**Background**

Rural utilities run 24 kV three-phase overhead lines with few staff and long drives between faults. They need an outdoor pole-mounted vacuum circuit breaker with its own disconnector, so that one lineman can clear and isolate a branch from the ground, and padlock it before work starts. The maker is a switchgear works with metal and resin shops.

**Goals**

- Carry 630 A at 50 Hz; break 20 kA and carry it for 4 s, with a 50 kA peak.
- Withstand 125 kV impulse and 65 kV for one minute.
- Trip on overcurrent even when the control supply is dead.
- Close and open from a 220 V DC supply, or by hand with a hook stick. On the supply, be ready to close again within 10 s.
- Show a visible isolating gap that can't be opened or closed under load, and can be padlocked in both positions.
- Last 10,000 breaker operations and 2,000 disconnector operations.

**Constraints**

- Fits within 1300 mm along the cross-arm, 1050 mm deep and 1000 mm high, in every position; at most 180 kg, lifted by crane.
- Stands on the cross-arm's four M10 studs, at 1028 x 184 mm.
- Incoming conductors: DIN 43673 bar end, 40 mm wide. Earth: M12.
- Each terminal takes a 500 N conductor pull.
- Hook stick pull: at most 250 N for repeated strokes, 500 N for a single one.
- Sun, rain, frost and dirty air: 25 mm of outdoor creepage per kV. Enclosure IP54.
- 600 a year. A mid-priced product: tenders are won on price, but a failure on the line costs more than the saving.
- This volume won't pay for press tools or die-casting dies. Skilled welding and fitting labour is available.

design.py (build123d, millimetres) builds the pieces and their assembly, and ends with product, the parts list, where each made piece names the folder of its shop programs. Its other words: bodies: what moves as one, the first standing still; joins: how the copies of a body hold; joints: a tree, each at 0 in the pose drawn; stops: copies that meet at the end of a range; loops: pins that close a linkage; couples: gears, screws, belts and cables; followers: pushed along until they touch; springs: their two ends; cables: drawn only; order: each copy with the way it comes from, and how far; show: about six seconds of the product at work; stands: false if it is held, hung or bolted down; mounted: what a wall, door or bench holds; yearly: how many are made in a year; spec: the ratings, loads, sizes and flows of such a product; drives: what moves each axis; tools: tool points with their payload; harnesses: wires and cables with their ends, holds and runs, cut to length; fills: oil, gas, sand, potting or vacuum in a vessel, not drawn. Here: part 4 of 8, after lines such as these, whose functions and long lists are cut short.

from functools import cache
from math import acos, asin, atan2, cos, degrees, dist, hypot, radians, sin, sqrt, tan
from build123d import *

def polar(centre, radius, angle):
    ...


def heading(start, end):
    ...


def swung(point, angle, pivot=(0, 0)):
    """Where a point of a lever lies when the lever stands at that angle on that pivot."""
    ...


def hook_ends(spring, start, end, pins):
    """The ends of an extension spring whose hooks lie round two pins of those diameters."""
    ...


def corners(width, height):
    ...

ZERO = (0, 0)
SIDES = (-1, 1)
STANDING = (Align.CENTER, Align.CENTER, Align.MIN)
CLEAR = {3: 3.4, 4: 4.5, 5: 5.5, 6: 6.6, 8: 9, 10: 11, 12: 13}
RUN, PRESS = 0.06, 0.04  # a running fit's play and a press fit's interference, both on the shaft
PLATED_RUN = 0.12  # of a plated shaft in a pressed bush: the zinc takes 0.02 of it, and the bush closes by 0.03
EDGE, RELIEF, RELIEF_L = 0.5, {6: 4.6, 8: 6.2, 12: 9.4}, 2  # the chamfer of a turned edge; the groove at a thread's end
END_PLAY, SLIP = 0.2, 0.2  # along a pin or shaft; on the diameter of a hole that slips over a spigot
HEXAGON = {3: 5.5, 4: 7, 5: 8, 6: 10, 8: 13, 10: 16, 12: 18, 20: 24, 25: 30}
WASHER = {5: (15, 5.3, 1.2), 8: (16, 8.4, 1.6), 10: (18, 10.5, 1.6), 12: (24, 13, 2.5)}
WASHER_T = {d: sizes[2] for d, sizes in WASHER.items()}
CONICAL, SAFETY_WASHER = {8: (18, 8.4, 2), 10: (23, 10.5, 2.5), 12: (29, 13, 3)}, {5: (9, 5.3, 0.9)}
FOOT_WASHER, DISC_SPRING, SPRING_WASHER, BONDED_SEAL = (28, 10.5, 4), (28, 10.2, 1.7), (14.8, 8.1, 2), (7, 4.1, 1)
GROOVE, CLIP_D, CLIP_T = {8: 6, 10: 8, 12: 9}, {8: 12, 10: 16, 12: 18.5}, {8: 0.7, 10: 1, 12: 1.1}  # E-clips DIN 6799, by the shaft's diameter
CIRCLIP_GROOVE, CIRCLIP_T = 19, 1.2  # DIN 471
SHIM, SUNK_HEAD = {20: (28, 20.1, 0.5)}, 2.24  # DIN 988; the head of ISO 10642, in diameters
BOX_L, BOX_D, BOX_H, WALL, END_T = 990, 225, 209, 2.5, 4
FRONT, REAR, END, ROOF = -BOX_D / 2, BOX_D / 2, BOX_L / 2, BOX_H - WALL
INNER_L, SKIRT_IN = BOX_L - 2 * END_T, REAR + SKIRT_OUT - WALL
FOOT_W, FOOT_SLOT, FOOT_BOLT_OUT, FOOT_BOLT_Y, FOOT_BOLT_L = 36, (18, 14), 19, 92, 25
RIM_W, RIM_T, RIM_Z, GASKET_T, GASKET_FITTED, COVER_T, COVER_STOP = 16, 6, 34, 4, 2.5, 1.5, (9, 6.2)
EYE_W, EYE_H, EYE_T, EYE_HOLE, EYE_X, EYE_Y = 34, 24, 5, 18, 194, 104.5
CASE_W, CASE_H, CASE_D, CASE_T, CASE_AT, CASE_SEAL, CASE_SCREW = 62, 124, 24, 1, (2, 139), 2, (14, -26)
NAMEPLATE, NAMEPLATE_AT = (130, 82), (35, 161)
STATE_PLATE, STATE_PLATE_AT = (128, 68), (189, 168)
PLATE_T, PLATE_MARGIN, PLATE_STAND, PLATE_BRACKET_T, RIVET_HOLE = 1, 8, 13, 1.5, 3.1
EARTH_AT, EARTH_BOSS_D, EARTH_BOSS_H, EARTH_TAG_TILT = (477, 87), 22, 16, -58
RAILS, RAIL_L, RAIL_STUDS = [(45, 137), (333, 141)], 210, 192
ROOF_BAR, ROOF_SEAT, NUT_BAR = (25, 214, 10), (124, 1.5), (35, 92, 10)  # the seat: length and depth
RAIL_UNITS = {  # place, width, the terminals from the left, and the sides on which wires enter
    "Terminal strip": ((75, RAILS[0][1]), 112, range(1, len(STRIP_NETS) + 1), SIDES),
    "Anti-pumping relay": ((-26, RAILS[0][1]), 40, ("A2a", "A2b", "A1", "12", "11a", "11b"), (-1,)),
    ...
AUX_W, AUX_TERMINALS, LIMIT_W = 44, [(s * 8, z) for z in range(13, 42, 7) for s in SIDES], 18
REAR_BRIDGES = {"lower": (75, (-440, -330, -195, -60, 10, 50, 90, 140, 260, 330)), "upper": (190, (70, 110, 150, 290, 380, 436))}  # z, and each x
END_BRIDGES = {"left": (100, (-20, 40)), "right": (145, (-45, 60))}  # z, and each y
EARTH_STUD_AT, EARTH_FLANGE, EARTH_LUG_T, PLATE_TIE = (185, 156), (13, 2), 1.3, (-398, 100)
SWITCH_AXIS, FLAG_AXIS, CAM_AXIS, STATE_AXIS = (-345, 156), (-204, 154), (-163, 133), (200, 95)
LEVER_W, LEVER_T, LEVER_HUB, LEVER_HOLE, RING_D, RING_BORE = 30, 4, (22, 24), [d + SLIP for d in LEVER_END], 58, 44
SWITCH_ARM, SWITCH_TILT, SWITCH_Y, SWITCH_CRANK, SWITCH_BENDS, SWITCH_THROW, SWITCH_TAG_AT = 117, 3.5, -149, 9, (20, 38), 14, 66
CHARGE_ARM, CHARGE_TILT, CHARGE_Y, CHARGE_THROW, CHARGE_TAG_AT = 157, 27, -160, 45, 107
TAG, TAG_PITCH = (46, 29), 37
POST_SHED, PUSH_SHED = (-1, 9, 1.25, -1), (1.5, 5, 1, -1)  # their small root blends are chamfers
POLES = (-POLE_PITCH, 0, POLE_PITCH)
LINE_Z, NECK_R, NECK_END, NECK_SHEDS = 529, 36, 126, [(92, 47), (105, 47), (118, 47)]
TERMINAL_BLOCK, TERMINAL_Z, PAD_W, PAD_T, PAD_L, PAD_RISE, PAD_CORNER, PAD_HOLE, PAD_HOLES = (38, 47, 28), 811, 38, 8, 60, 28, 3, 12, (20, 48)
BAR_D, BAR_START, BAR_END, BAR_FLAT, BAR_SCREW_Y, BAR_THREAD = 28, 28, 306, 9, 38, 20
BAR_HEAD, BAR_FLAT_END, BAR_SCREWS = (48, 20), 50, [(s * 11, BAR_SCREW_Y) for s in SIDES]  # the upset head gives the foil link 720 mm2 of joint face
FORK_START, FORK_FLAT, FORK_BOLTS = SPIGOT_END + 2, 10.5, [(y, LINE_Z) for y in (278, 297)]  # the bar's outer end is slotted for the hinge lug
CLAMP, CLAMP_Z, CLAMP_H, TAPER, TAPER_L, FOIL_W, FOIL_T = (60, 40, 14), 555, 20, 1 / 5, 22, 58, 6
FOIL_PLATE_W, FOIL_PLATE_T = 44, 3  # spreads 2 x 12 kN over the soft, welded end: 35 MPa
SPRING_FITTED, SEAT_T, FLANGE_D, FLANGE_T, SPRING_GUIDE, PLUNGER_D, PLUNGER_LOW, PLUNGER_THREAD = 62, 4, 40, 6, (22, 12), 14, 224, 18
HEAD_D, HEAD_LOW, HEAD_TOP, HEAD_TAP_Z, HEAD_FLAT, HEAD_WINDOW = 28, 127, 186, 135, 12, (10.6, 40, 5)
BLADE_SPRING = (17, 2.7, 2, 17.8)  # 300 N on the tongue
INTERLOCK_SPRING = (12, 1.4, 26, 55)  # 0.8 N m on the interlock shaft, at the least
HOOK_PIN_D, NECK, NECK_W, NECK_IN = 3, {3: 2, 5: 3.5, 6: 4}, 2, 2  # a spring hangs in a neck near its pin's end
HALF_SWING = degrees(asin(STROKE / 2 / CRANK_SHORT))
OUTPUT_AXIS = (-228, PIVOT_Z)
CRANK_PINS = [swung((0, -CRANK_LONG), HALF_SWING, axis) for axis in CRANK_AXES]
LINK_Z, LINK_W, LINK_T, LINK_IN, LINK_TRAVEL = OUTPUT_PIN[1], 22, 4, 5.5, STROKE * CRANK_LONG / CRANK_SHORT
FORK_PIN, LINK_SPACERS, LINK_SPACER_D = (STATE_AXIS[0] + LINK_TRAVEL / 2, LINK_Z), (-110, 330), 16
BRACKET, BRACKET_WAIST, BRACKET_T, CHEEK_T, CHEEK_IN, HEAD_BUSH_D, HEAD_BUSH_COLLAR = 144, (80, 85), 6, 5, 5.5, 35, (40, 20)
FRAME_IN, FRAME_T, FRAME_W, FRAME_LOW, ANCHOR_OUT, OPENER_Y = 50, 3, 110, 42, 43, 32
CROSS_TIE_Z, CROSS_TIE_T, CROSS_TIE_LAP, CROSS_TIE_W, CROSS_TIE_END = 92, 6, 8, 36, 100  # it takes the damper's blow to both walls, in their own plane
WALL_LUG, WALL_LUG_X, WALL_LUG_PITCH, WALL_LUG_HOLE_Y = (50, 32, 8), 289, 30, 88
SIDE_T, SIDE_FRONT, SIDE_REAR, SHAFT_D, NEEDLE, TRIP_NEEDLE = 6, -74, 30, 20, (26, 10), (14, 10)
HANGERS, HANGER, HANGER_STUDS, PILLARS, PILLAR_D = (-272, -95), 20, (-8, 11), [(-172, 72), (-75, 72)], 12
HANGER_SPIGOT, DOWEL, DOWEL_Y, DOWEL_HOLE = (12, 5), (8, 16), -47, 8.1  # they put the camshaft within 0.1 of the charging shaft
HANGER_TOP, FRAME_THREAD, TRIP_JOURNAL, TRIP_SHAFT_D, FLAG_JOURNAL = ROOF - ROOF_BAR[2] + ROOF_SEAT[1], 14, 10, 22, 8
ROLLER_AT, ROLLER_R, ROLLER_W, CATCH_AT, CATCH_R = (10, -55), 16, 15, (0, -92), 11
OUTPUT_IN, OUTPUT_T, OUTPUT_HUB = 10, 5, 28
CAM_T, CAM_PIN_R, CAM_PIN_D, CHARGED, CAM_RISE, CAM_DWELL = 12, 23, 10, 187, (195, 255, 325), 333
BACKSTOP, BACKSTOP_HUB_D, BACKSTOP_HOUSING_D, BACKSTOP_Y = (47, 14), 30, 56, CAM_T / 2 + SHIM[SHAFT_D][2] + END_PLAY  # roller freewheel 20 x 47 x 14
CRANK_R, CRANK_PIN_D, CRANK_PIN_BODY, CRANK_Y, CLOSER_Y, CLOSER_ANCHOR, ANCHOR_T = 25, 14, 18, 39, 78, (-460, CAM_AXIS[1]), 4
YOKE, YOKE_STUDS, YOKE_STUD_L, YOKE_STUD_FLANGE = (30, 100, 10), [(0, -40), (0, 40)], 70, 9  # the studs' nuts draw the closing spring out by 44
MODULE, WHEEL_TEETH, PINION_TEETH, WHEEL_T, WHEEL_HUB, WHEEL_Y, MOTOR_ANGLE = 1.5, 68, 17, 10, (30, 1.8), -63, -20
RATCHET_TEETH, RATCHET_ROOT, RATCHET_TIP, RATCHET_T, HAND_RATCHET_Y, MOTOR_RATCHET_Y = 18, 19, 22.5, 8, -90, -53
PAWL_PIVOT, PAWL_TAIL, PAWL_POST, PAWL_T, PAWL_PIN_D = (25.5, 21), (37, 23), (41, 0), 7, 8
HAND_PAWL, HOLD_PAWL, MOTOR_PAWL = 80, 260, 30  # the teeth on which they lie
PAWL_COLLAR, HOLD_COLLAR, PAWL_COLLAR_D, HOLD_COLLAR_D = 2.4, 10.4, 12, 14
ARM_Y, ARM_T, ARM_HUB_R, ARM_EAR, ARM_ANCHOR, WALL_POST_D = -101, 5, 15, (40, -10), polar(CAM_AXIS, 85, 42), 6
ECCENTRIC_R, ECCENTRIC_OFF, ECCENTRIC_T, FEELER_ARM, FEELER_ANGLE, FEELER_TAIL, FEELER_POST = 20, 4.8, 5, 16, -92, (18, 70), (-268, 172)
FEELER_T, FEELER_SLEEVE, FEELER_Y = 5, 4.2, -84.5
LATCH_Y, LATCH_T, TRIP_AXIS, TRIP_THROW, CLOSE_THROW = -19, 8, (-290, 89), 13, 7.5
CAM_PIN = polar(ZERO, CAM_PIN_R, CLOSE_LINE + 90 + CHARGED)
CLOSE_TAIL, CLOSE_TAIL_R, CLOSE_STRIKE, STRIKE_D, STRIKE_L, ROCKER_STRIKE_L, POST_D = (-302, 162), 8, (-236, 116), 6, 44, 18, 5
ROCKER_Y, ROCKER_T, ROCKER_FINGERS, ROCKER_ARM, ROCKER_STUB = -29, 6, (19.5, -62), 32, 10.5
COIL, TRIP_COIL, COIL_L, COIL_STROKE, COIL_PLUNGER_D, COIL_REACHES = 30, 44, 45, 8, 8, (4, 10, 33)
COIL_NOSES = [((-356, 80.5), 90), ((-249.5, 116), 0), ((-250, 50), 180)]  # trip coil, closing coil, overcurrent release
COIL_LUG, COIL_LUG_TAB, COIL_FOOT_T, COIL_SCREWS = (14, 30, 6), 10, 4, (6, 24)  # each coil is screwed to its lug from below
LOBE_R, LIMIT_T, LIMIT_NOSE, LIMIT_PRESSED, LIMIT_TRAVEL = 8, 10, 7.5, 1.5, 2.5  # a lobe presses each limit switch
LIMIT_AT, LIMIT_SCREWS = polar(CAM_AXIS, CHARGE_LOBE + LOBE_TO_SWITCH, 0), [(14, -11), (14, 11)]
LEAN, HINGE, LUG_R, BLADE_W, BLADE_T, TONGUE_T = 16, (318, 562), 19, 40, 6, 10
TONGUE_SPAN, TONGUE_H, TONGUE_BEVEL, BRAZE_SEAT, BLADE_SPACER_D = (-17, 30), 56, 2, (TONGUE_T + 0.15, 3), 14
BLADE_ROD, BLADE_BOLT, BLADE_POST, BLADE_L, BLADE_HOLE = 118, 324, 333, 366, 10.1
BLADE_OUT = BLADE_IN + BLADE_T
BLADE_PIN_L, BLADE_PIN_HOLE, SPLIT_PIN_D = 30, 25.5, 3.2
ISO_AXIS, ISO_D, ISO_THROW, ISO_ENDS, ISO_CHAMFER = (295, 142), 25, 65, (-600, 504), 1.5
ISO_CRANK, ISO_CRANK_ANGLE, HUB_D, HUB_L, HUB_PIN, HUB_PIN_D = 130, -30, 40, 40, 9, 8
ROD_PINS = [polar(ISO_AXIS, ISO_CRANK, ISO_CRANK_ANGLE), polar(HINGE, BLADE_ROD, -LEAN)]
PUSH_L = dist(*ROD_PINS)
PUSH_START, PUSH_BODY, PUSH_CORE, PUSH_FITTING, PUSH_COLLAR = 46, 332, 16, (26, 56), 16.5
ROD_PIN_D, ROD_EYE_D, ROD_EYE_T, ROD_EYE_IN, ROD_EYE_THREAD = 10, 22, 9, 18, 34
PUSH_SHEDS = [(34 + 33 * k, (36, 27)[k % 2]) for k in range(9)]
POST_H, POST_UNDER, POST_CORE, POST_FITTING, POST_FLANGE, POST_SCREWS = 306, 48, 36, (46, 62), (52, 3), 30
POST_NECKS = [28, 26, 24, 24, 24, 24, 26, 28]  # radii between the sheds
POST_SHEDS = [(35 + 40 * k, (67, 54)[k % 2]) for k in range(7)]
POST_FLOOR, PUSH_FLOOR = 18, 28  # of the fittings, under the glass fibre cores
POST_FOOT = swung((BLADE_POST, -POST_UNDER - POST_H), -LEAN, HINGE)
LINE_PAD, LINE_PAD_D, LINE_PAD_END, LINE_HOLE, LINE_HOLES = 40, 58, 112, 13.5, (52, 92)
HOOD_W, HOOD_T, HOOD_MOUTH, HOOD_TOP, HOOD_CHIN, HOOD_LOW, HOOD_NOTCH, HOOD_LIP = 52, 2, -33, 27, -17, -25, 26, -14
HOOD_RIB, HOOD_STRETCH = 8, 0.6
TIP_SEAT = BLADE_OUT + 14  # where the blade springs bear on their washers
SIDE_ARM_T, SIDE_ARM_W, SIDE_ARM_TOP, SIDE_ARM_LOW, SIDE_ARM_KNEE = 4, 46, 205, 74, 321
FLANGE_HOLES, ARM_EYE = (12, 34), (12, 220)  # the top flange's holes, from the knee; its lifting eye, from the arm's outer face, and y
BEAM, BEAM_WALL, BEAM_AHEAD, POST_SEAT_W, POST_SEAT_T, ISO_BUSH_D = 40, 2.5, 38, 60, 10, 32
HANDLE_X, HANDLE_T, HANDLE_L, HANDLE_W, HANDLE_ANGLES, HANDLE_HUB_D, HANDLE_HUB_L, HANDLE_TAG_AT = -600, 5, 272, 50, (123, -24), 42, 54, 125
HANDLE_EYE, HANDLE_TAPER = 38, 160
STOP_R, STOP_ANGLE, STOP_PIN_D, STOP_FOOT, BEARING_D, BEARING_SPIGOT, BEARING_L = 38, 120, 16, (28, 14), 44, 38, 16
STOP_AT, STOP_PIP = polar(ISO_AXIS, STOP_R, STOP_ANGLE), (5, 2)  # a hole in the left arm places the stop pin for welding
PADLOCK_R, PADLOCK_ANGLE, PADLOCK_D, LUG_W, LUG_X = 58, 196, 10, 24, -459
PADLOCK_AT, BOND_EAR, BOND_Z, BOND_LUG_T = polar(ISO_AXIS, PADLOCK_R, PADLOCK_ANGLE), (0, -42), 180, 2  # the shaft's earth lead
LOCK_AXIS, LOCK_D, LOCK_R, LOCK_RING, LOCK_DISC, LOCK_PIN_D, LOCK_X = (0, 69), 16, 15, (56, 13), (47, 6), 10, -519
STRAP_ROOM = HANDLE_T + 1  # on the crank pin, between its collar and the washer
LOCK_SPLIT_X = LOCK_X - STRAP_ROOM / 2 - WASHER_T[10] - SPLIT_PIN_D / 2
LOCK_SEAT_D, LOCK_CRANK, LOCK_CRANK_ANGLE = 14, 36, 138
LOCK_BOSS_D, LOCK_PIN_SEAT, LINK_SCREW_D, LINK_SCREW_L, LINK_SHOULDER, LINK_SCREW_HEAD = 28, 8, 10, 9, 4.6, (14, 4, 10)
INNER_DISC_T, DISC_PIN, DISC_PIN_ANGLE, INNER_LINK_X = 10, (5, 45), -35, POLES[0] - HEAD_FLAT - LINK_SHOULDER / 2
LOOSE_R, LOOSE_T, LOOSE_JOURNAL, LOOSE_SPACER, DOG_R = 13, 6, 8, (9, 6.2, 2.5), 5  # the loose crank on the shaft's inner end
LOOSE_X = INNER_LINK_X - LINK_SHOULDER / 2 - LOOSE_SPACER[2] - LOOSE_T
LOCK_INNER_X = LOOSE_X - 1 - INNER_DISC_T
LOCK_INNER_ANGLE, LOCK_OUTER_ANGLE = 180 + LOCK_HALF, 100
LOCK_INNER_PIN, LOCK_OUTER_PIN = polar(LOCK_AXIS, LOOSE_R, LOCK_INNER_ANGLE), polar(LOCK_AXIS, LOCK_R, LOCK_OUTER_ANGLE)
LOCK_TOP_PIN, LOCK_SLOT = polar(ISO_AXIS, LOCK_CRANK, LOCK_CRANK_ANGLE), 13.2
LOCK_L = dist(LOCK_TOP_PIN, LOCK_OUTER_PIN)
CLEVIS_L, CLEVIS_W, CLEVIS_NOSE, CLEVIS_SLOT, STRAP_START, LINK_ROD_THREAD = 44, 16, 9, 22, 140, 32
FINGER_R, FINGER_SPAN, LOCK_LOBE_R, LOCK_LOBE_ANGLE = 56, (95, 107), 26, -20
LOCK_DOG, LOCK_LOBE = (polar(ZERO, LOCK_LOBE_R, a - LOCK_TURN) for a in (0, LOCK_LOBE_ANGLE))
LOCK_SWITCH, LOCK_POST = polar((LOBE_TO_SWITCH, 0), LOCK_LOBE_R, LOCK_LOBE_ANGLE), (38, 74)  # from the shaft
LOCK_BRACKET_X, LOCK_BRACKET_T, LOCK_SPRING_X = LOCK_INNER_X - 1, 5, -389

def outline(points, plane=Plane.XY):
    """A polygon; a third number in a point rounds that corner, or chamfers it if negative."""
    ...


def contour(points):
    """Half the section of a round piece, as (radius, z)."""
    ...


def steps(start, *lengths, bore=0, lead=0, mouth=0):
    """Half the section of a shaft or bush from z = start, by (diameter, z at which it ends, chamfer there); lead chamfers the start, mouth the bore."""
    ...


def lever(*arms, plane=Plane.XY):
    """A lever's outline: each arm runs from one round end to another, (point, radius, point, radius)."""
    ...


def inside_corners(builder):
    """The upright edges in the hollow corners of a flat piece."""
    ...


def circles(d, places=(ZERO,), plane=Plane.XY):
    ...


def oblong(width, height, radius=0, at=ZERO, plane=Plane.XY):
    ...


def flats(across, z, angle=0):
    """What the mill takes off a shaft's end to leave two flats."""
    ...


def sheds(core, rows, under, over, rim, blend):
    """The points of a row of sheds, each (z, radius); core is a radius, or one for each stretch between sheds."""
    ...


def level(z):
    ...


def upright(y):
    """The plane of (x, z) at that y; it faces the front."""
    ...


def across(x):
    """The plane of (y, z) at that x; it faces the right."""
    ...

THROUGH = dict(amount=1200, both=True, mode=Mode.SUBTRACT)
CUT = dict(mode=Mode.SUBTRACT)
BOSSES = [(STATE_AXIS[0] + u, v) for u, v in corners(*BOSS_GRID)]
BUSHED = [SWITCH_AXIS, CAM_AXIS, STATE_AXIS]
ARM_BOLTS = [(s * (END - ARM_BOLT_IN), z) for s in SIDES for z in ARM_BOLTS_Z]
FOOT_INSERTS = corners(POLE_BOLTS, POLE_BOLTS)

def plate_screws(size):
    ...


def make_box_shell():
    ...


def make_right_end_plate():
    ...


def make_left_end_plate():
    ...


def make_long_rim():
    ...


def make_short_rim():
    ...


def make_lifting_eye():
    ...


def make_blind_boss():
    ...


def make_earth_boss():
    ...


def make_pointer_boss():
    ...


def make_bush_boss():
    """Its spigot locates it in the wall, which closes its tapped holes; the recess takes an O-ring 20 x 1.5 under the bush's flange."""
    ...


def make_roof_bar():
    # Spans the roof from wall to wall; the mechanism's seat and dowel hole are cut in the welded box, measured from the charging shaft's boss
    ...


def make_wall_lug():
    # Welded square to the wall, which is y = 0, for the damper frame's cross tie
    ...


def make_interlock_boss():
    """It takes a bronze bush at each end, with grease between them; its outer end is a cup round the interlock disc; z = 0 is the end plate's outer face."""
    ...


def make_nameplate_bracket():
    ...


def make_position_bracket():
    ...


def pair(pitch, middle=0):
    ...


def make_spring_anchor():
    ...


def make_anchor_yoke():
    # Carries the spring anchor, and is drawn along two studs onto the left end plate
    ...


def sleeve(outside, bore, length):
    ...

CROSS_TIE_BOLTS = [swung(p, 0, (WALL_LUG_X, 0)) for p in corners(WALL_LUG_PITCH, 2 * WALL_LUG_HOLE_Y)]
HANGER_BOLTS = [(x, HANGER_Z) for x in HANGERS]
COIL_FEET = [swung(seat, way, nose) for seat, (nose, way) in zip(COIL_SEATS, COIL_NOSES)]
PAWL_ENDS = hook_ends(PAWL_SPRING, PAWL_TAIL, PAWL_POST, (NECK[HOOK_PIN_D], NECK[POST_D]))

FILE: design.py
def make_post_fitting():
    with BuildPart() as fitting:
        revolve(steps(0, POST_FLANGE, POST_FITTING, lead=1))
        extrude(circles(POST_CORE, plane=level(POST_FLOOR)), POST_FITTING[1], **CUT)
        extrude(circles(8, pair(POST_SCREWS)), 14, **CUT)
    return fitting.part


def make_post_core():
    return ring(POST_CORE, 0, POST_H - 2 * POST_FLOOR)


def make_post_sheds():
    collar, socket, depth, flange = POST_NECKS[0], POST_FITTING[0] / 2, POST_FITTING[1], POST_FLANGE[1]
    foot = [(POST_CORE / 2, depth), (socket, depth), (socket, flange), (collar, flange)]
    with BuildPart() as housing:
        revolve(contour([*foot, *sheds(POST_NECKS, POST_SHEDS, *POST_SHED), *[(r, POST_H - z) for r, z in foot[::-1]]]))
    return housing.part


def make_line_pad():
    # Bar end 40 to DIN 43673: holes of 13.5, 20 from the end and 40 apart
    half = LINE_PAD / 2
    with BuildPart() as pad:
        extrude(outline([(-half, 0), (half, 0), (half, LINE_PAD_END, 4), (-half, LINE_PAD_END, 4)]), PAD_T)
        extrude(circles(LINE_PAD_D), PAD_T)
        extrude(circles(CLEAR[8], pair(POST_SCREWS)), **THROUGH)
        extrude(circles(LINE_HOLE, [(0, v) for v in LINE_HOLES]), **THROUGH)
        extrude(lever(((0, -LINE_PAD), BRAZE_SEAT[0] / 2, (0, TONGUE_SPAN[1]), BRAZE_SEAT[0] / 2), plane=level(PAD_T)), -BRAZE_SEAT[1], **CUT)
    return pad.part


def tongue_blank():
    """z = 0 is the pad's face. The step passes under the blade bolt, and keeps 255 from the push rod's eye when the blades are open."""
    (near, far), step, riser = TONGUE_SPAN, POST_UNDER - PAD_T - BLADE_SPACER_D / 2 - 1, BLADE_BOLT - BLADE_POST + BLADE_SPACER_D / 2 + 1
    with BuildPart() as blank:
        extrude(outline([(near, -BRAZE_SEAT[1]), (far, -BRAZE_SEAT[1]), (far, TONGUE_H, 3), (riser, TONGUE_H, 3), (riser, step, 8), (near, step, 6)], Plane.YZ),
                TONGUE_T / 2, both=True)
    return blank.part


def make_contact_tongue():
    """The bevels spread the blades."""
    half, rise = TONGUE_T / 2, TONGUE_BEVEL / tan(radians(30))
    with BuildPart() as tongue:
        add(tongue_blank())
        for s in SIDES:
            extrude(contour([(s * half, TONGUE_H - rise), (s * half, TONGUE_H), (s * (half - TONGUE_BEVEL), TONGUE_H)]), **THROUGH)
    return tongue.part

def make_hinge_lug():
    # Two bolts with conical washers hold it in the lower terminal's fork; its edge keeps the transformer and its collar on the spigot
    low, end, top = LINE_Z - BAR_D / 2, HINGE[0] + LUG_R, HINGE[1] + LUG_R
    with BuildPart() as lug:
        extrude(outline([(FORK_START, low), (FORK_START, LINE_Z + NECK_R, 3), (HINGE[0] - 8, top, 6), (end, top, 16), (end, HINGE[1] - 10, 16), (BAR_END + 2, low, 6)],
                        Plane.YZ), TONGUE_T / 2, both=True)
        extrude(circles(BLADE_HOLE, [HINGE], Plane.YZ), **THROUGH)
        extrude(circles(CLEAR[8], FORK_BOLTS, Plane.YZ), **THROUGH)
    return lug.part


def make_blade():
    with BuildPart() as blade:
        extrude(outline([(-BLADE_W / 2, s * BLADE_W / 2, 18) for s in SIDES] + [(BLADE_L, -s * BLADE_W / 2, 6) for s in SIDES]), BLADE_T)
        extrude(circles(BLADE_HOLE, [ZERO, (BLADE_ROD, 0), (BLADE_BOLT, 0)]), **THROUGH)
    return blade.part


def make_blade_cover():
    """A hood on the blades' tip, open below and toward the hinge; one side is buttoned on the bolt's washer, the other straddles the spring."""
    tip, edge, seat = BLADE_L - BLADE_BOLT, BLADE_W / 2, WASHER[10][0]
    side = lambda wall: outline([(HOOD_MOUTH, HOOD_CHIN), (tip + wall, HOOD_LOW), (tip + wall, edge + wall, wall + 1), (HOOD_MOUTH, HOOD_TOP - HOOD_T + wall)])
    with BuildPart() as cover:
        extrude(side(HOOD_T), HOOD_W / 2, both=True)
        extrude(side(0), HOOD_W / 2 - HOOD_T, both=True, **CUT)
        for s in SIDES:  # ribs centre it on the blades
            extrude(outline([(tip - HOOD_RIB, -edge), (tip + 1, -edge), (tip + 1, edge + 1), (tip - HOOD_RIB, edge + 1)], level(s * BLADE_OUT)), s * HOOD_T)
        extrude(circles(seat - HOOD_STRETCH), -HOOD_W, **CUT)
        extrude(lever((ZERO, seat / 2, (HOOD_MOUTH, 0), HOOD_NOTCH / 2)), HOOD_W, **CUT)
        extrude(outline([(HOOD_MOUTH, 0), (HOOD_LIP, 0), (HOOD_LIP, HOOD_LOW), (HOOD_MOUTH, HOOD_LOW)]), HOOD_W, **CUT)
    return cover.part


def make_blade_spring():
    return coil_spring(BLADE_SPRING, TIP_SEAT - BLADE_OUT)


def make_blade_spacer():
    return sleeve(BLADE_SPACER_D, 10.2, TONGUE_T - 0.6)


def make_push_rod_fitting():
    with BuildPart() as fitting:
        Cylinder(PUSH_FITTING[0] / 2, PUSH_FITTING[1], align=STANDING)
        extrude(circles(12), PUSH_FLOOR - 4, **CUT)
        extrude(circles(PUSH_CORE, plane=level(PUSH_FLOOR)), PUSH_FITTING[1], **CUT)
    return fitting.part


def make_push_rod_core():
    return ring(PUSH_CORE, 0, PUSH_BODY - 2 * PUSH_FLOOR)


def make_push_rod_sheds():
    socket, depth = PUSH_FITTING[0] / 2, PUSH_FITTING[1]
    cores = [PUSH_COLLAR] * 2 + [socket] * 6 + [PUSH_COLLAR] * 2
    with BuildPart() as housing:
        revolve(contour([(socket, 0), (PUSH_COLLAR, 0), *sheds(cores, PUSH_SHEDS, *PUSH_SHED), (PUSH_COLLAR, PUSH_BODY), (socket, PUSH_BODY),
                         (socket, PUSH_BODY - depth), (PUSH_CORE / 2, PUSH_BODY - depth), (PUSH_CORE / 2, depth), (socket, depth)]))
    return housing.part


def rod_eye_flat(reach):
    return round(0.75 * reach) - 8


def rod_eye(reach):
    """An M12 rod end; its pin lies along x through the origin, and the shank points to -z."""
    end, r = -reach - ROD_EYE_IN, ROD_EYE_D / 2
    with BuildPart() as eye:
        revolve(contour([(0, end), (6, end, -1.2), (6, -r - 5), (r, -r), (r, r, 8), (0, r)]))
        for s in SIDES:
            extrude(oblong(30, 2 * rod_eye_flat(reach), plane=across(s * ROD_EYE_T / 2)), s * 10, **CUT)
        extrude(circles(ROD_PIN_D, plane=Plane.YZ), **THROUGH)
    return eye.part


UPPER_REACH = PUSH_L - PUSH_START - PUSH_BODY


def make_upper_rod_eye():
    return rod_eye(UPPER_REACH)


def make_lower_rod_eye():
    return rod_eye(PUSH_START)


HUBS = [x - 26 for x in POLES] + [LOCK_X - 21.5, -END + BEARING_L + 0.5]  # left faces: three cranks, interlock crank, stop sector
SHAFT_PINS = [x + HUB_PIN for x in HUBS[:4]] + [HUBS[4] + HUB_L - HUB_PIN, HANDLE_X + 14]
SECTOR_X = HUBS[4] + 4


def make_disconnector_shaft():
    with BuildPart() as shaft:
        revolve(steps(ISO_ENDS[0], (ISO_D - PLATED_RUN, ISO_ENDS[1], ISO_CHAMFER), lead=ISO_CHAMFER))
        extrude(circles(HUB_PIN_D, [(0, x) for x in SHAFT_PINS], Plane.YZ), **THROUGH)
    return shaft.part


def make_bearing_boss():
    # Welded inside the arm; z = 0 is the arm's outer face
    with BuildPart() as boss:
        revolve(steps(-BEARING_L + 1, (BEARING_D, -SIDE_ARM_T), (BEARING_SPIGOT, 0, EDGE), bore=ISO_BUSH_D, lead=1))
    return boss.part


def make_arm_bush():
    with BuildPart() as bush:
        revolve(steps(-BEARING_L, (ISO_BUSH_D + PRESS, 0), (HUB_D, 5, EDGE), bore=ISO_D, lead=1, mouth=EDGE))
    return bush.part


def make_crank_hub():
    with BuildPart() as hub:
        add(sleeve(HUB_D, ISO_D, HUB_L))
        extrude(circles(HUB_PIN_D, [(0, HUB_PIN)], Plane.YZ), **THROUGH)
    return hub.part


def crank_plate(reach):
    with BuildPart() as plate:
        extrude(lever((ZERO, 26, (reach, 0), 11)), HANDLE_T)
        extrude(circles(HUB_D + SLIP), **THROUGH)
        extrude(circles(ROD_PIN_D, [(reach, 0)]), **THROUGH)
    return plate.part


def make_rod_crank():
    return crank_plate(ISO_CRANK)


def make_interlock_crank():
    return crank_plate(LOCK_CRANK)


def make_stop_sector():
    # Its slot rides on a pin in the left arm; one ear meets the padlock lug with the blades closed, one with them open
    middle, ears = STOP_ANGLE - ISO_THROW / 2, [polar(ZERO, PADLOCK_R, PADLOCK_ANGLE - a) for a in (0, ISO_THROW)]
    with BuildPart() as sector:
        with BuildSketch():
            Circle(STOP_R + 15)
            Polygon(ZERO, *[polar(ZERO, 3 * STOP_R, a) for a in (middle - 60, middle, PADLOCK_ANGLE)], align=None, mode=Mode.INTERSECT)
            add(lever((ZERO, 27, BOND_EAR, LUG_W / 2), *[(ZERO, LUG_W / 2, ear, LUG_W / 2) for ear in ears]))
        extrude(amount=HANDLE_T)
        fillet(inside_corners(sector), 3)
        with BuildSketch():
            with BuildLine(mode=Mode.PRIVATE):
                path = CenterArc(ZERO, STOP_R, STOP_ANGLE - ISO_THROW, ISO_THROW)
            SlotArc(path, STOP_PIN_D + 0.3)
        extrude(**THROUGH)
        for d, places in ((HUB_D + SLIP, [ZERO]), (PADLOCK_D, ears), (CLEAR[8], [BOND_EAR])):
            extrude(circles(d, places), **THROUGH)
    return sector.part


def make_padlock_lug():
    # Welded under the left arm's flange, beside the stop sector
    (y, z), half = PADLOCK_AT, LUG_W / 2
    with BuildPart() as lug:
        extrude(outline([(y + s * half, z - half, 10) for s in SIDES] + [(y - s * half, SIDE_ARM_TOP - SIDE_ARM_T) for s in SIDES]), HANDLE_T)
        extrude(circles(PADLOCK_D, [PADLOCK_AT]), **THROUGH)
        extrude(circles(CLEAR[8], [(y, BOND_Z)]), **THROUGH)
    return lug.part


def make_stop_pin():
    with BuildPart() as pin:
        revolve(steps(-STOP_PIP[1], (STOP_PIP[0] - SLIP, 0), (*STOP_FOOT, 1), (STOP_PIN_D, BEARING_L + 8, 1)))
    return pin.part


def make_handle_hub():
    with BuildPart() as hub:
        revolve(steps(0, (HANDLE_HUB_D, 26, 1), (36, HANDLE_HUB_L, 1), bore=ISO_D, mouth=EDGE))
        extrude(circles(HUB_PIN_D, [(0, SHAFT_PINS[-1] - HANDLE_X)], Plane.YZ), **THROUGH)
    return hub.part


def make_handle_arm():
    """A ring for the hook stick at its end, and an open hook beside it."""
    half = HANDLE_W / 2
    with BuildPart() as arm:
        extrude(outline([(-half, -half, 12), (HANDLE_L, -half), (HANDLE_L, half), (HANDLE_L - 40, half + 2, 2), (HANDLE_L - 40, half - 5, 2),
                         (HANDLE_L - 27, half - 9, 4), (HANDLE_L - 31, -6, 8), (HANDLE_TAPER, half, 12), (-half, half, 12)]), HANDLE_T)
        extrude(circles(HANDLE_W, [(HANDLE_L, 0)]), HANDLE_T)
        extrude(circles(HANDLE_EYE, [(HANDLE_L, 0)]), **THROUGH)
        extrude(circles(RIVET_HOLE, pair(TAG_PITCH, HANDLE_TAG_AT)), **THROUGH)
    return arm.part


# ---------------------------------------------------------------- interlock

LOCK_OUTER_X = -END - LOCK_RING[1]


def make_interlock_shaft():
    """z as the product's x."""
    journal, clip = LOOSE_JOURNAL - RUN, LOOSE_X + LOOSE_T
    with BuildPart() as shaft:
        revolve(steps(LOCK_OUTER_X - 3, (LOCK_SEAT_D, LOCK_OUTER_X + LOCK_DISC[1]), (LOCK_D - RUN, -END - 1), (13.6, -END + 1),
                      (LOCK_D - RUN, LOOSE_X - END_PLAY, EDGE), (journal, clip), (GROOVE[LOOSE_JOURNAL], clip + 0.75), (journal, clip + 2.2, EDGE), lead=1))
        extrude(circles(DISC_PIN[0], [(0, LOCK_INNER_X + INNER_DISC_T / 2)], Plane.XZ), **THROUGH)
    return shaft.part


def make_interlock_disc():
    with BuildPart() as disc:
        Cylinder(LOCK_DISC[0] / 2, LOCK_DISC[1], align=STANDING)
        extrude(circles(LOCK_SEAT_D + SLIP), **THROUGH)
        extrude(circles(LOCK_PIN_SEAT + SLIP, [(LOCK_R, 0)]), **THROUGH)
    return disc.part


def inner_disc_blank():
    """The finger ends in an arc about the shaft, so that the closing latch's toe can't turn it away."""
    with BuildPart() as disc:
        extrude(outline([(12, 0), *[polar(ZERO, FINGER_R + 1, a) for a in FINGER_SPAN], (-16, 0)]), INNER_DISC_T)
        extrude(circles(2 * FINGER_R), INNER_DISC_T, mode=Mode.INTERSECT)
        extrude(circles(LOCK_DISC[0]), INNER_DISC_T)
        extrude(lever((LOCK_LOBE, LOBE_R, LOCK_DOG, 5.5)), INNER_DISC_T)
        fillet(inside_corners(disc), 3)
        for d, place in ((LOCK_D, ZERO), (POST_D, LOCK_DOG)):
            extrude(circles(d, [place]), **THROUGH)
    return disc.part


def make_inner_disc():
    # Pinned on the shaft
    with BuildPart() as disc:
        add(inner_disc_blank())
        extrude(circles(DISC_PIN[0], [(0, INNER_DISC_T / 2)], Plane.XZ.rotated((0, 0, DISC_PIN_ANGLE))), **THROUGH)
    return disc.part


def make_loose_crank():
    # Follows the first pole's push head; its arm lies over the lobe pin, and takes the shaft along as the breaker closes
    eye, arm = polar(ZERO, LOOSE_R, LOCK_INNER_ANGLE), DOG_R + (POST_D + PRESS) / 2
    with BuildPart() as crank:
        extrude(lever((ZERO, 11, eye, 7), ((0, arm), DOG_R, (LOCK_LOBE_R + 2, arm), DOG_R)), LOOSE_T)
        extrude(circles(LOOSE_JOURNAL), **THROUGH)
        extrude(circles(6, [eye]), **THROUGH)
    return crank.part


def make_interlock_bracket():
    # Welded on the interlock boss; it carries the interlock's switch and spring
    (y, z), reach = LOCK_POST, LOCK_SWITCH[0] + LIMIT_W + 2
    with BuildPart() as bracket:
        extrude(outline([(-20, -20, 15), (reach, -26, 4), (reach, 10, 10), (y + 7, z + 7, 5), (y - 7, z + 7, 5), (-20, 12, 15)]), -LOCK_BRACKET_T)
        for d, places in ((LOCK_BOSS_D + SLIP, [ZERO]), (3, [swung(p, 0, LOCK_SWITCH) for p in LIMIT_SCREWS]), (POST_D, [LOCK_POST])):
            extrude(circles(d, places), **THROUGH)
    return bracket.part


LOCK_HOOKS = [swung(p, 0, LOCK_AXIS) for p in (LOCK_DOG, LOCK_POST)]
LOCK_ENDS = hook_ends(INTERLOCK_SPRING, *LOCK_HOOKS, [NECK[POST_D]] * 2)


def make_interlock_spring():
    return hooked_spring(INTERLOCK_SPRING, dist(*LOCK_ENDS))


def make_interlock_pin():
    seat, hole = LOCK_OUTER_X - LOCK_X - STRAP_ROOM / 2, LOCK_OUTER_X - LOCK_SPLIT_X
    with BuildPart() as pin:
        revolve(steps(2.5 - LOCK_DISC[1], (LOCK_PIN_SEAT, 0), (LOCK_PIN_D + 4, seat), (LOCK_PIN_D - RUN, hole + 4.5, 1), lead=EDGE))
        extrude(circles(SPLIT_PIN_D, [(0, hole)], Plane.XZ), **THROUGH)
    return pin.part


INNER_LINK_PINS = [(0, HEAD_TAP_Z), LOCK_INNER_PIN]


def make_inner_link():
    ends = [ZERO, (dist(*INNER_LINK_PINS), 0)]
    with BuildPart() as link:
        extrude(lever((ends[0], 8.5, ends[1], 8.5)), LINK_T)
        extrude(circles(LINK_SCREW_D, ends), **THROUGH)
    return link.part


def make_link_screw():
    """A low-headed shoulder screw; z = 0 is its shoulder's seat."""
    head, height, spanner = LINK_SCREW_HEAD
    with BuildPart() as screw:
        revolve(steps(-LINK_SCREW_L, (6, -1.5), (RELIEF[6], 0), (LINK_SCREW_D - RUN, LINK_SHOULDER), (head, LINK_SHOULDER + height, EDGE), lead=0.7))
        extrude(flats(spanner, LINK_SHOULDER), height, **CUT)
    return screw.part


def make_link_clevis():
    with BuildPart() as clevis:
        extrude(outline([(-CLEVIS_NOSE, s * CLEVIS_W / 2, 7) for s in SIDES] + [(CLEVIS_L, -s * CLEVIS_W / 2) for s in SIDES]), CLEVIS_W / 2, both=True)
        extrude(oblong(2 * CLEVIS_SLOT, HANDLE_T + 1, plane=Plane.XZ), **THROUGH)
        extrude(circles(ROD_PIN_D), **THROUGH)
        extrude(circles(10, plane=across(CLEVIS_L)), -24, **CUT)
    return clevis.part


def make_link_rod():
    start = CLEVIS_L - LINK_ROD_THREAD / 2
    with BuildPart() as rod:
        extrude(circles(10, plane=across(start)), STRAP_START + 20 - start)
        chamfer(rod.edges().sort_by(Axis.X)[0], 1)
    return rod.part


def make_slotted_strap():
    """While the blades are closed, the slot's far end holds the interlock pin against its spring; the closed breaker brings the pin to the near end."""
    with BuildPart() as strap:
        extrude(outline([(STRAP_START, -11, 2), (LOCK_L + 13, -11, 7), (LOCK_L + 13, 11, 7), (STRAP_START, 11, 2)]), HANDLE_T / 2, both=True)
        extrude(oblong(40, 10.2, at=(STRAP_START, 0)), **THROUGH)
        extrude(lever(((LOCK_L - LOCK_SLOT, 0), LOCK_PIN_D / 2 + 0.1, (LOCK_L - 0.1, 0), LOCK_PIN_D / 2 + 0.1)), **THROUGH)
    return strap.part


# ---------------------------------------------------------------- standard parts

@cache
def ring(outside, bore, height):
    with BuildPart() as tube:
        revolve(steps(0, (outside, height), bore=bore))
    return tube.part


def grooved_pin(d, length):
    return ring(d + PRESS, 0, length)


@cache
def necked_pin(d, length):
    """z = 0 is the middle of the neck; the shank runs toward -z."""
    with BuildPart() as pin:
        revolve(steps(NECK_IN - length, (d + PRESS, -NECK_W / 2), (NECK[d], NECK_W / 2), (d, NECK_IN, 0.3)))
    return pin.part


def make_wall_post():
    """z = 0 is the middle of the neck in which the lever spring hangs."""
    foot = FRONT + WALL - LEVER_SPRING_Y
    with BuildPart() as post:
        revolve(steps(foot, (WALL_POST_D + 4, foot + 2), (WALL_POST_D, -NECK_W / 2), (NECK[WALL_POST_D], NECK_W / 2), (WALL_POST_D, NECK_IN, 0.3)))
    return post.part


def coil_spring(sizes, fitted):
    outside, wire = sizes[:2]
    return ring(outside, outside - 2 * wire, fitted)


def hooked_spring(sizes, fitted):
    outside, wire = sizes[:2]
    eye = outside - wire
    with BuildPart() as spring:
        revolve(steps(eye, (outside, fitted - eye), bore=eye - wire))
        with BuildSketch(Plane.XZ), Locations((0, fitted / 2)):
            SlotOverall(fitted, eye, rotation=90)
            SlotOverall(fitted - wire, eye - wire, rotation=90, mode=Mode.SUBTRACT)
        extrude(amount=wire / 2, both=True)
    return spring.part


@cache
def hexagon(d, height):
    flat = HEXAGON[d] / 2
    corner = flat / cos(radians(30))
    bevel = 0.8 * (corner - flat)
    with BuildPart() as head:
        with BuildSketch():
            RegularPolygon(corner, 6)
        extrude(amount=height)
        revolve(contour([(0, 0), (flat - 0.1, 0), (corner + 0.1, bevel), (corner + 0.1, height - bevel), (flat - 0.1, height), (0, height)]),
                mode=Mode.INTERSECT)
    return head.part


@cache
def bolt(d, length):
    with BuildPart() as part:
        add(hexagon(d, {6: 4, 8: 5.3, 10: 6.4, 12: 7.5}[d]))
        extrude(circles(d), -length)
    return part.part


@cache
def nut(d, height=None):
    with BuildPart() as part:
        add(hexagon(d, height or {3: 2.4, 4: 3.2, 5: 4.7, 6: 5.2, 8: 6.8, 10: 8.4, 12: 10.8}[d]))
        extrude(circles(d), **THROUGH)
    return part.part


@cache
def lock_nut():
    with BuildPart() as part:
        add(nut(10))
        revolve(contour([(5, 8.4), (7.5, 8.4), (7.5, 11.4, 1.5), (5, 11.4)]))
    return part.part


@cache
def dome_nut():
    with BuildPart() as part:
        add(hexagon(8, 6.4))
        revolve(contour([(0, 6.4), (6.15, 6.4), (6.15, 16, 6), (0, 16)]))
        extrude(circles(8), 9.6, **CUT)
    return part.part


@cache
def cap_screw(d, length):
    with BuildPart() as part:
        revolve(steps(-length, (d, 0), ({4: 7, 5: 8.5, 6: 10, 8: 13, 10: 16}[d], d)))
        with BuildSketch(level(d)):
            RegularPolygon({4: 3, 5: 4, 6: 5, 8: 6, 10: 8}[d] / 2, 6, major_radius=False)
        extrude(amount=-0.55 * d, **CUT)
    return part.part


def sunk_screw(d, length):
    head = SUNK_HEAD * d / 2
    with BuildPart() as part:
        revolve(contour([(0, -length), (d / 2, -length), (d / 2, d / 2 - head), (head, 0), ZERO]))
        with BuildSketch():
            RegularPolygon(d / 3, 6, major_radius=False)
        extrude(amount=-0.4 * d, **CUT)
    return part.part


@cache
def pan_screw(d, length):
    head, height = {3: (5.6, 2.4), 4: (8, 3.1), 5: (9.5, 3.7)}[d]
    with BuildPart() as part:
        revolve(contour([(0, -length), (d / 2, -length), (d / 2, 0), (head / 2, 0), (head / 2, height, 0.6 * height), (0, height)]))
        for size in ((d, d / 5), (d / 5, d)):
            extrude(oblong(*size, plane=level(height)), -height / 2, **CUT)
    return part.part


def conical_washer(d):
    """DIN 6796, pressed flat."""
    return ring(*CONICAL[d])


def make_spring_washer():
    """DIN 127 B, pressed flat."""
    with BuildPart() as part:
        add(ring(*SPRING_WASHER))
        extrude(oblong(SPRING_WASHER[0], 0.8, at=(SPRING_WASHER[0] / 2, 0)), **THROUGH)
    return part.part


def washer(d):
    return ring(*WASHER[d])


@cache
def e_clip(d):
    with BuildPart() as part:
        add(ring(CLIP_D[d], GROOVE[d], CLIP_T[d]))
        extrude(oblong(CLIP_D[d], 0.8 * GROOVE[d], at=(CLIP_D[d] / 2, 0)), **THROUGH)
    return part.part


def make_foot_bolt():
    """As much of the fixing stud as stands above the cross-arm."""
    with BuildPart() as stud:
        extrude(circles(10), FOOT_BOLT_L)
        chamfer(stud.edges().sort_by(Axis.Z)[-1], 1)
    return stud.part


def weld_stud(d, length, flange):
    """ISO 13918, with the flange by which it is welded."""
    with BuildPart() as stud:
        revolve(steps(0, (flange, 0.8), (d, length)))
    return stud.part


def make_hanger_stud():
    """DIN 938; z = 0 is where it leaves the roof bar."""
    with BuildPart() as stud:
        revolve(steps(-8, (8, 30, 1), lead=1))
    return stud.part


def make_earth_stud():
    with BuildPart() as stud:
        revolve(steps(0, EARTH_FLANGE, (5, 12)))
    return stud.part


def make_circlip():
    eyes = [(12, s * 3.2) for s in SIDES]
    with BuildPart() as clip:
        extrude(circles(23.2, [(-0.5, 0)]), CIRCLIP_T)
        extrude(circles(4.4, eyes), CIRCLIP_T)
        extrude(circles(CIRCLIP_GROOVE), **THROUGH)
        extrude(circles(2, eyes), **THROUGH)
        extrude(oblong(SHAFT_D, 3, at=(SHAFT_D / 2, 0)), **THROUGH)
    return clip.part


@cache
def clevis_pin(d, grip):
    """Its head stands on z = 0; the E-clip's groove leaves end play on that grip."""
    clip = -grip - END_PLAY
    with BuildPart() as part:
        revolve(steps(2.5, (d + 4, 0), (d - RUN, clip), (GROOVE[d], clip - CLIP_T[d] - 0.05), (d - RUN, clip - 3)))
    return part.part


def make_blade_pin():
    """DIN 1434, with a hole for the split pin; its head stands on z = 0."""
    with BuildPart() as pin:
        revolve(steps(-BLADE_PIN_L, (ROD_PIN_D - RUN, 0), (ROD_PIN_D + 4, 4, 1), lead=1.5))
        extrude(circles(SPLIT_PIN_D, [(0, -BLADE_PIN_HOLE)], Plane.XZ), **THROUGH)
    return pin.part


def make_split_pin():
    """ISO 1234, its legs spread under the blade pin, whose axis is x."""
    top, knee = (0.05, 6), (0.05, -7)
    with BuildPart() as pin:
        with BuildLine(Plane.YZ):
            FilletPolyline(top, knee, polar(knee, 10, -55), radius=4)
        with BuildSketch(level(top[1])):
            Circle(SPLIT_PIN_D / 2 - 0.15)
            split(bisect_by=upright(top[0]), keep=Keep.BOTTOM)
        sweep()
        mirror(about=Plane.XZ)
        with Locations(right(0, (0, 8))):
            Torus(2.2, 0.7)
    return pin.part


@cache
def rivet(grip):
    with BuildPart() as part:
        revolve(contour([(0, 1.8), (2.6, 1.8, 1.7), (2.6, 0), (1.5, 0), (1.5, -grip), (2.6, -grip), (2.6, -grip - 1.8, 1.7), (0, -grip - 1.8)]))
    return part.part


@cache
def o_ring(bore, cord):
    with BuildPart() as part:
        Torus((bore + cord) / 2, cord / 2)
    return part.part


# ---------------------------------------------------------------- places

DOWN = Rot(180, 0, 0)


def fore(point, y, turn=0):
    """At (x, z) and that y, with the piece's z toward the front."""
    return Pos(point[0], y, point[1]) * Rot(90, 0, turn)


def aft(point, y, turn=0):
    return fore(point, y, turn) * DOWN


def right(x, point, turn=0):
    """At that x and (y, z), with the piece's z toward the right."""
    return Pos(x, *point) * Location(Plane.YZ) * Rot(0, 0, turn)


def left(x, point, turn=0):
    return right(x, point, turn) * DOWN


def xyz(point, y=0):
    return [point[0], y, point[1]]


def hooked(start, end, y):
    """An extension spring's place; its hooks lie square to y."""
    return Location(Plane(xyz(start, y), *[xyz(polar(ZERO, 1, heading(start, end) + a)) for a in (90, 0)]))


def on_poles(piece, *places):
    return [Pos(x, 0, 0) * place * piece for x in POLES for place in places or [Location()]]


def raised(d, places):
    """The places of bolts whose heads lie on conical washers."""
    return [place * Pos(0, 0, CONICAL[d][2]) for place in places]


def each(piece, places):
    return [place * piece for place in places]


CASE = right(END + CASE_SEAL, CASE_AT)
POST = Pos(0, *POST_FOOT) * Rot(-LEAN, 0, 0)
PUSH_ROD = Pos(0, *ROD_PINS[0]) * Rot(heading(*ROD_PINS) - 90, 0, 0)
LOCK_LINK = right(LOCK_X, LOCK_TOP_PIN, heading(LOCK_TOP_PIN, LOCK_OUTER_PIN))
BLADE_TIP = polar(HINGE, BLADE_BOLT, -LEAN)
EYES = [fore((s * EYE_X, BOX_H + EYE_H), -EYE_Y) for s in SIDES]  # on the roof's front edge, and on the disconnector arms
EYES += [right(s * (END - ARM_EYE[0]), (ARM_EYE[1], SIDE_ARM_TOP + EYE_H)) for s in SIDES]
COVER_LOW, BRACKET_LOW, LINK_OUT, OUTPUT_OUT = RIM_Z - GASKET_FITTED - COVER_T, ROOF - BRACKET_T, LINK_IN + LINK_T, OUTPUT_IN + OUTPUT_T
CHEEK_OUT, FRAME_OUT, FRONT_FACE, REAR_FACE = CHEEK_IN + CHEEK_T, FRAME_IN + FRAME_T, SIDE_FRONT - SIDE_T, SIDE_REAR + SIDE_T
ROLLER = swung(ROLLER_AT, HALF_SWING, OUTPUT_AXIS)
DAMPER_BAR_X = STATE_AXIS[0] - ANCHOR_OUT
RAIL_SCREWS = [swung(p, 0, at) for at in RAILS for p in pair(RAIL_STUDS)]
ON_RAIL = {name: fore(unit[0], REAR - WALL) for name, unit in RAIL_UNITS.items()}
FOOT_BOLTS = corners(BOX_L + 2 * FOOT_BOLT_OUT, 2 * FOOT_BOLT_Y)
LEVER_TAGS = [fore(SWITCH_AXIS, SWITCH_Y - SWITCH_CRANK - LEVER_T, SWITCH_TILT) * Pos(s * SWITCH_TAG_AT, 0, 0) for s in SIDES]
LEVER_TAGS += [fore(CAM_AXIS, CHARGE_Y - LEVER_T, CHARGE_TILT) * Pos(CHARGE_TAG_AT, 0, 0)]
HANDLE_TAGS = [left(HANDLE_X - k * HANDLE_T, ISO_AXIS, a) * Pos(HANDLE_TAG_AT, 0, 0) for k, a in zip((2, 1), HANDLE_ANGLES)]
PAWLS = [(HAND_PAWL, ARM_Y + PAWL_COLLAR + PAWL_T + 0.1), (MOTOR_PAWL, WHEEL_Y + PAWL_COLLAR + PAWL_T + 0.1), (HOLD_PAWL, FRONT_FACE - HOLD_COLLAR - 0.1)]
PAWL_AXES = [swung(PAWL_PIVOT, a, CAM_AXIS) for a, y in PAWLS]
PAWL_SPRINGS = [(*[swung(end, a, CAM_AXIS) for end in PAWL_ENDS], y + 1) for a, y in PAWLS]
LATCH_SPRING_Y, LEVER_SPRING_Y, FEELER_SPRING_Y, COIL_Y = ROCKER_Y - ROCKER_T - 4.5, ARM_Y + 1, FEELER_Y - 10, SIDE_FRONT + COIL / 2
LATCH_SPRING_YS = [LATCH_SPRING_Y + 2.5] + [LATCH_SPRING_Y] * 3
BLOCK_Y = LATCH_Y + LOOSE_SPACER[2] + (LINK_SHOULDER + LINK_T) / 2
BLOCK_SPRING_Y = BLOCK_Y + 1
COILS = [fore(nose, SIDE_FRONT + side / 2, way) for (nose, way), side in zip(COIL_NOSES, (TRIP_COIL, COIL, COIL))]
COIL_SCREW_SEATS = [Pos(x, SIDE_FRONT + y, z - grip) * DOWN for (x, z), grip in zip(COIL_FEET, (COIL_FOOT_T, COIL_LUG[2], COIL_FOOT_T)) for y in COIL_SCREWS]
THRUST_WASHERS = [fore(CAM_AXIS, WHEEL_Y - WHEEL_T), *[aft(CAM_AXIS, y) for y in (HAND_RATCHET_Y + ECCENTRIC_T, CAM_T / 2 + BACKSTOP[1], REAR_FACE)]]
CHARGE_SWITCH, LOCK_BRACKET = fore(LIMIT_AT, REAR_FACE + LIMIT_T), right(LOCK_BRACKET_X, LOCK_AXIS)
INTERLOCK_SWITCH = LOCK_BRACKET * Pos(*LOCK_SWITCH)
YOKE_SEAT = right(-INNER_L / 2, (CLOSER_Y, CLOSER_ANCHOR[1]))
YOKE_NUT_SEATS = [YOKE_SEAT * Pos(*p, YOKE[2]) for p in YOKE_STUDS]
CAM_PIN_SEAT = fore(swung(CAM_PIN, 0, CAM_AXIS), -CAM_T / 2)
BRIDGES = {row: [fore((x, z), REAR - WALL) for x in places] for row, (z, places) in REAR_BRIDGES.items()}
BRIDGES |= {row: [side(s * INNER_L / 2, (y, z)) for y in places] for (row, (z, places)), side, s in zip(END_BRIDGES.items(), (right, left), SIDES)}

LINK_PINS = [CRANK_PINS[0], CRANK_PINS[2], FORK_PIN]
EARTH_SEAT = fore(EARTH_STUD_AT, REAR - WALL - EARTH_FLANGE[1] - EARTH_LUG_T)  # on the palm of the earth lead's tubular lug
FOIL_PLATE_Z = LINE_Z - BAR_FLAT - FOIL_T - FOIL_PLATE_T
FOIL_SEATS, WIPE_SEAT = [Pos(*p, FOIL_PLATE_Z) * DOWN for p in BAR_SCREWS], Pos(0, 0, PLUNGER_LOW) * DOWN
LUG_SEATS = [side(s * FORK_FLAT, p) for side, s in zip((left, right), SIDES) for p in FORK_BOLTS]
LEVER_SEATS = [fore(axis, y - LEVER_T - WASHER_T[8]) for axis, y in ((SWITCH_AXIS, SWITCH_Y), (CAM_AXIS, CHARGE_Y))]
HANGER_SEATS = [Pos(x, y, HANGER_TOP - HANGER) * DOWN for x in HANGERS for y in HANGER_STUDS]
PLATE_SEATS = [side(p, y) for side, y in ((fore, FRONT_FACE), (aft, REAR_FACE)) for p in HANGER_BOLTS]
LABEL_SCREWS = [swung(p, 0, at) for size, at in ((NAMEPLATE, NAMEPLATE_AT), (STATE_PLATE, STATE_PLATE_AT)) for p in plate_screws(size)]
POLE_SEATS = [Pos(*p, BRACKET_LOW) * DOWN for p in FOOT_INSERTS]
CHEEK_SEATS = [Pos(*p, ROOF - FRAME_T) * DOWN for p in BOSSES]
CROSS_TIE_SEATS = [Pos(*p, CROSS_TIE_Z) * DOWN for p in CROSS_TIE_BOLTS]
ARM_SEATS = [aft(p, REAR + SIDE_ARM_T) for p in ARM_BOLTS]
BOND_SEATS = [right(LUG_X + HANDLE_T, (PADLOCK_AT[0], BOND_Z)), right(SECTOR_X + HANDLE_T, swung(BOND_EAR, 0, ISO_AXIS))]
POST_SEATS = [POST * Pos(*p, -POST_SEAT_T) * DOWN for p in pair(POST_SCREWS)]
PAD_SEATS = [POST * Pos(*p, POST_H + PAD_T) for p in pair(POST_SCREWS)]

if __name__ == "__main__":
    assembly = Compound(children=[
        Location() * make_box_shell(),  # Box shell-1
        Pos(END, 0, 0) * make_right_end_plate(),  # Right end plate-1
        Pos(-END, 0, 0) * make_left_end_plate(),  # Left end plate-1
        *each(make_long_rim(), [Pos(0, s * (SKIRT_IN - RIM_W / 2), RIM_Z) for s in SIDES]),  # Long rim
        *each(make_short_rim(), [Pos(s * (INNER_L - RIM_W) / 2, 0, RIM_Z) for s in SIDES]),  # Short rim
        *each(make_lifting_eye(), EYES),  # Lifting eye
        *each(make_blind_boss(), [Pos(*p, BOX_H) for p in BOSSES]),  # Blind boss
        fore(EARTH_AT, FRONT) * make_earth_boss(),  # Earth boss-1
        fore(FLAG_AXIS, FRONT) * make_pointer_boss(),  # Pointer boss-1
        *each(make_bush_boss(), [fore(axis, FRONT) for axis in BUSHED]),  # Bush boss
        left(-END, LOCK_AXIS) * make_interlock_boss(),  # Interlock boss-1
        LOCK_BRACKET * make_interlock_bracket(),  # Interlock bracket-1
        fore(NAMEPLATE_AT, FRONT) * make_nameplate_bracket(),  # Nameplate bracket-1
        fore(STATE_PLATE_AT, FRONT) * make_position_bracket(),  # Position bracket-1
        fore(CLOSER_ANCHOR, CLOSER_Y) * make_spring_anchor(),  # Spring anchor-1
        YOKE_SEAT * make_anchor_yoke(),  # Anchor yoke-1
        *each(weld_stud(8, YOKE_STUD_L, YOKE_STUD_FLANGE), [YOKE_SEAT * Pos(*p) for p in YOKE_STUDS]),  # Yoke stud
        *each(conical_washer(8), YOKE_NUT_SEATS),  # Yoke washer
        *each(nut(8), raised(8, YOKE_NUT_SEATS)),  # Yoke nut
        *each(make_roof_bar(), [Pos(x, 0, ROOF - ROOF_BAR[2]) for x in HANGERS]),  # Roof bar
        *[Pos(x, DOWEL_Y, HANGER_TOP - DOWEL[1] / 2) * ring(DOWEL[0], 0, DOWEL[1]) for x in HANGERS],  # Hanger dowel
        *each(make_wall_lug(), [Pos(WALL_LUG_X, s * (REAR - WALL), CROSS_TIE_Z + CROSS_TIE_T) * Rot(0, 0, 90 - 90 * s) for s in SIDES]),  # Wall lug
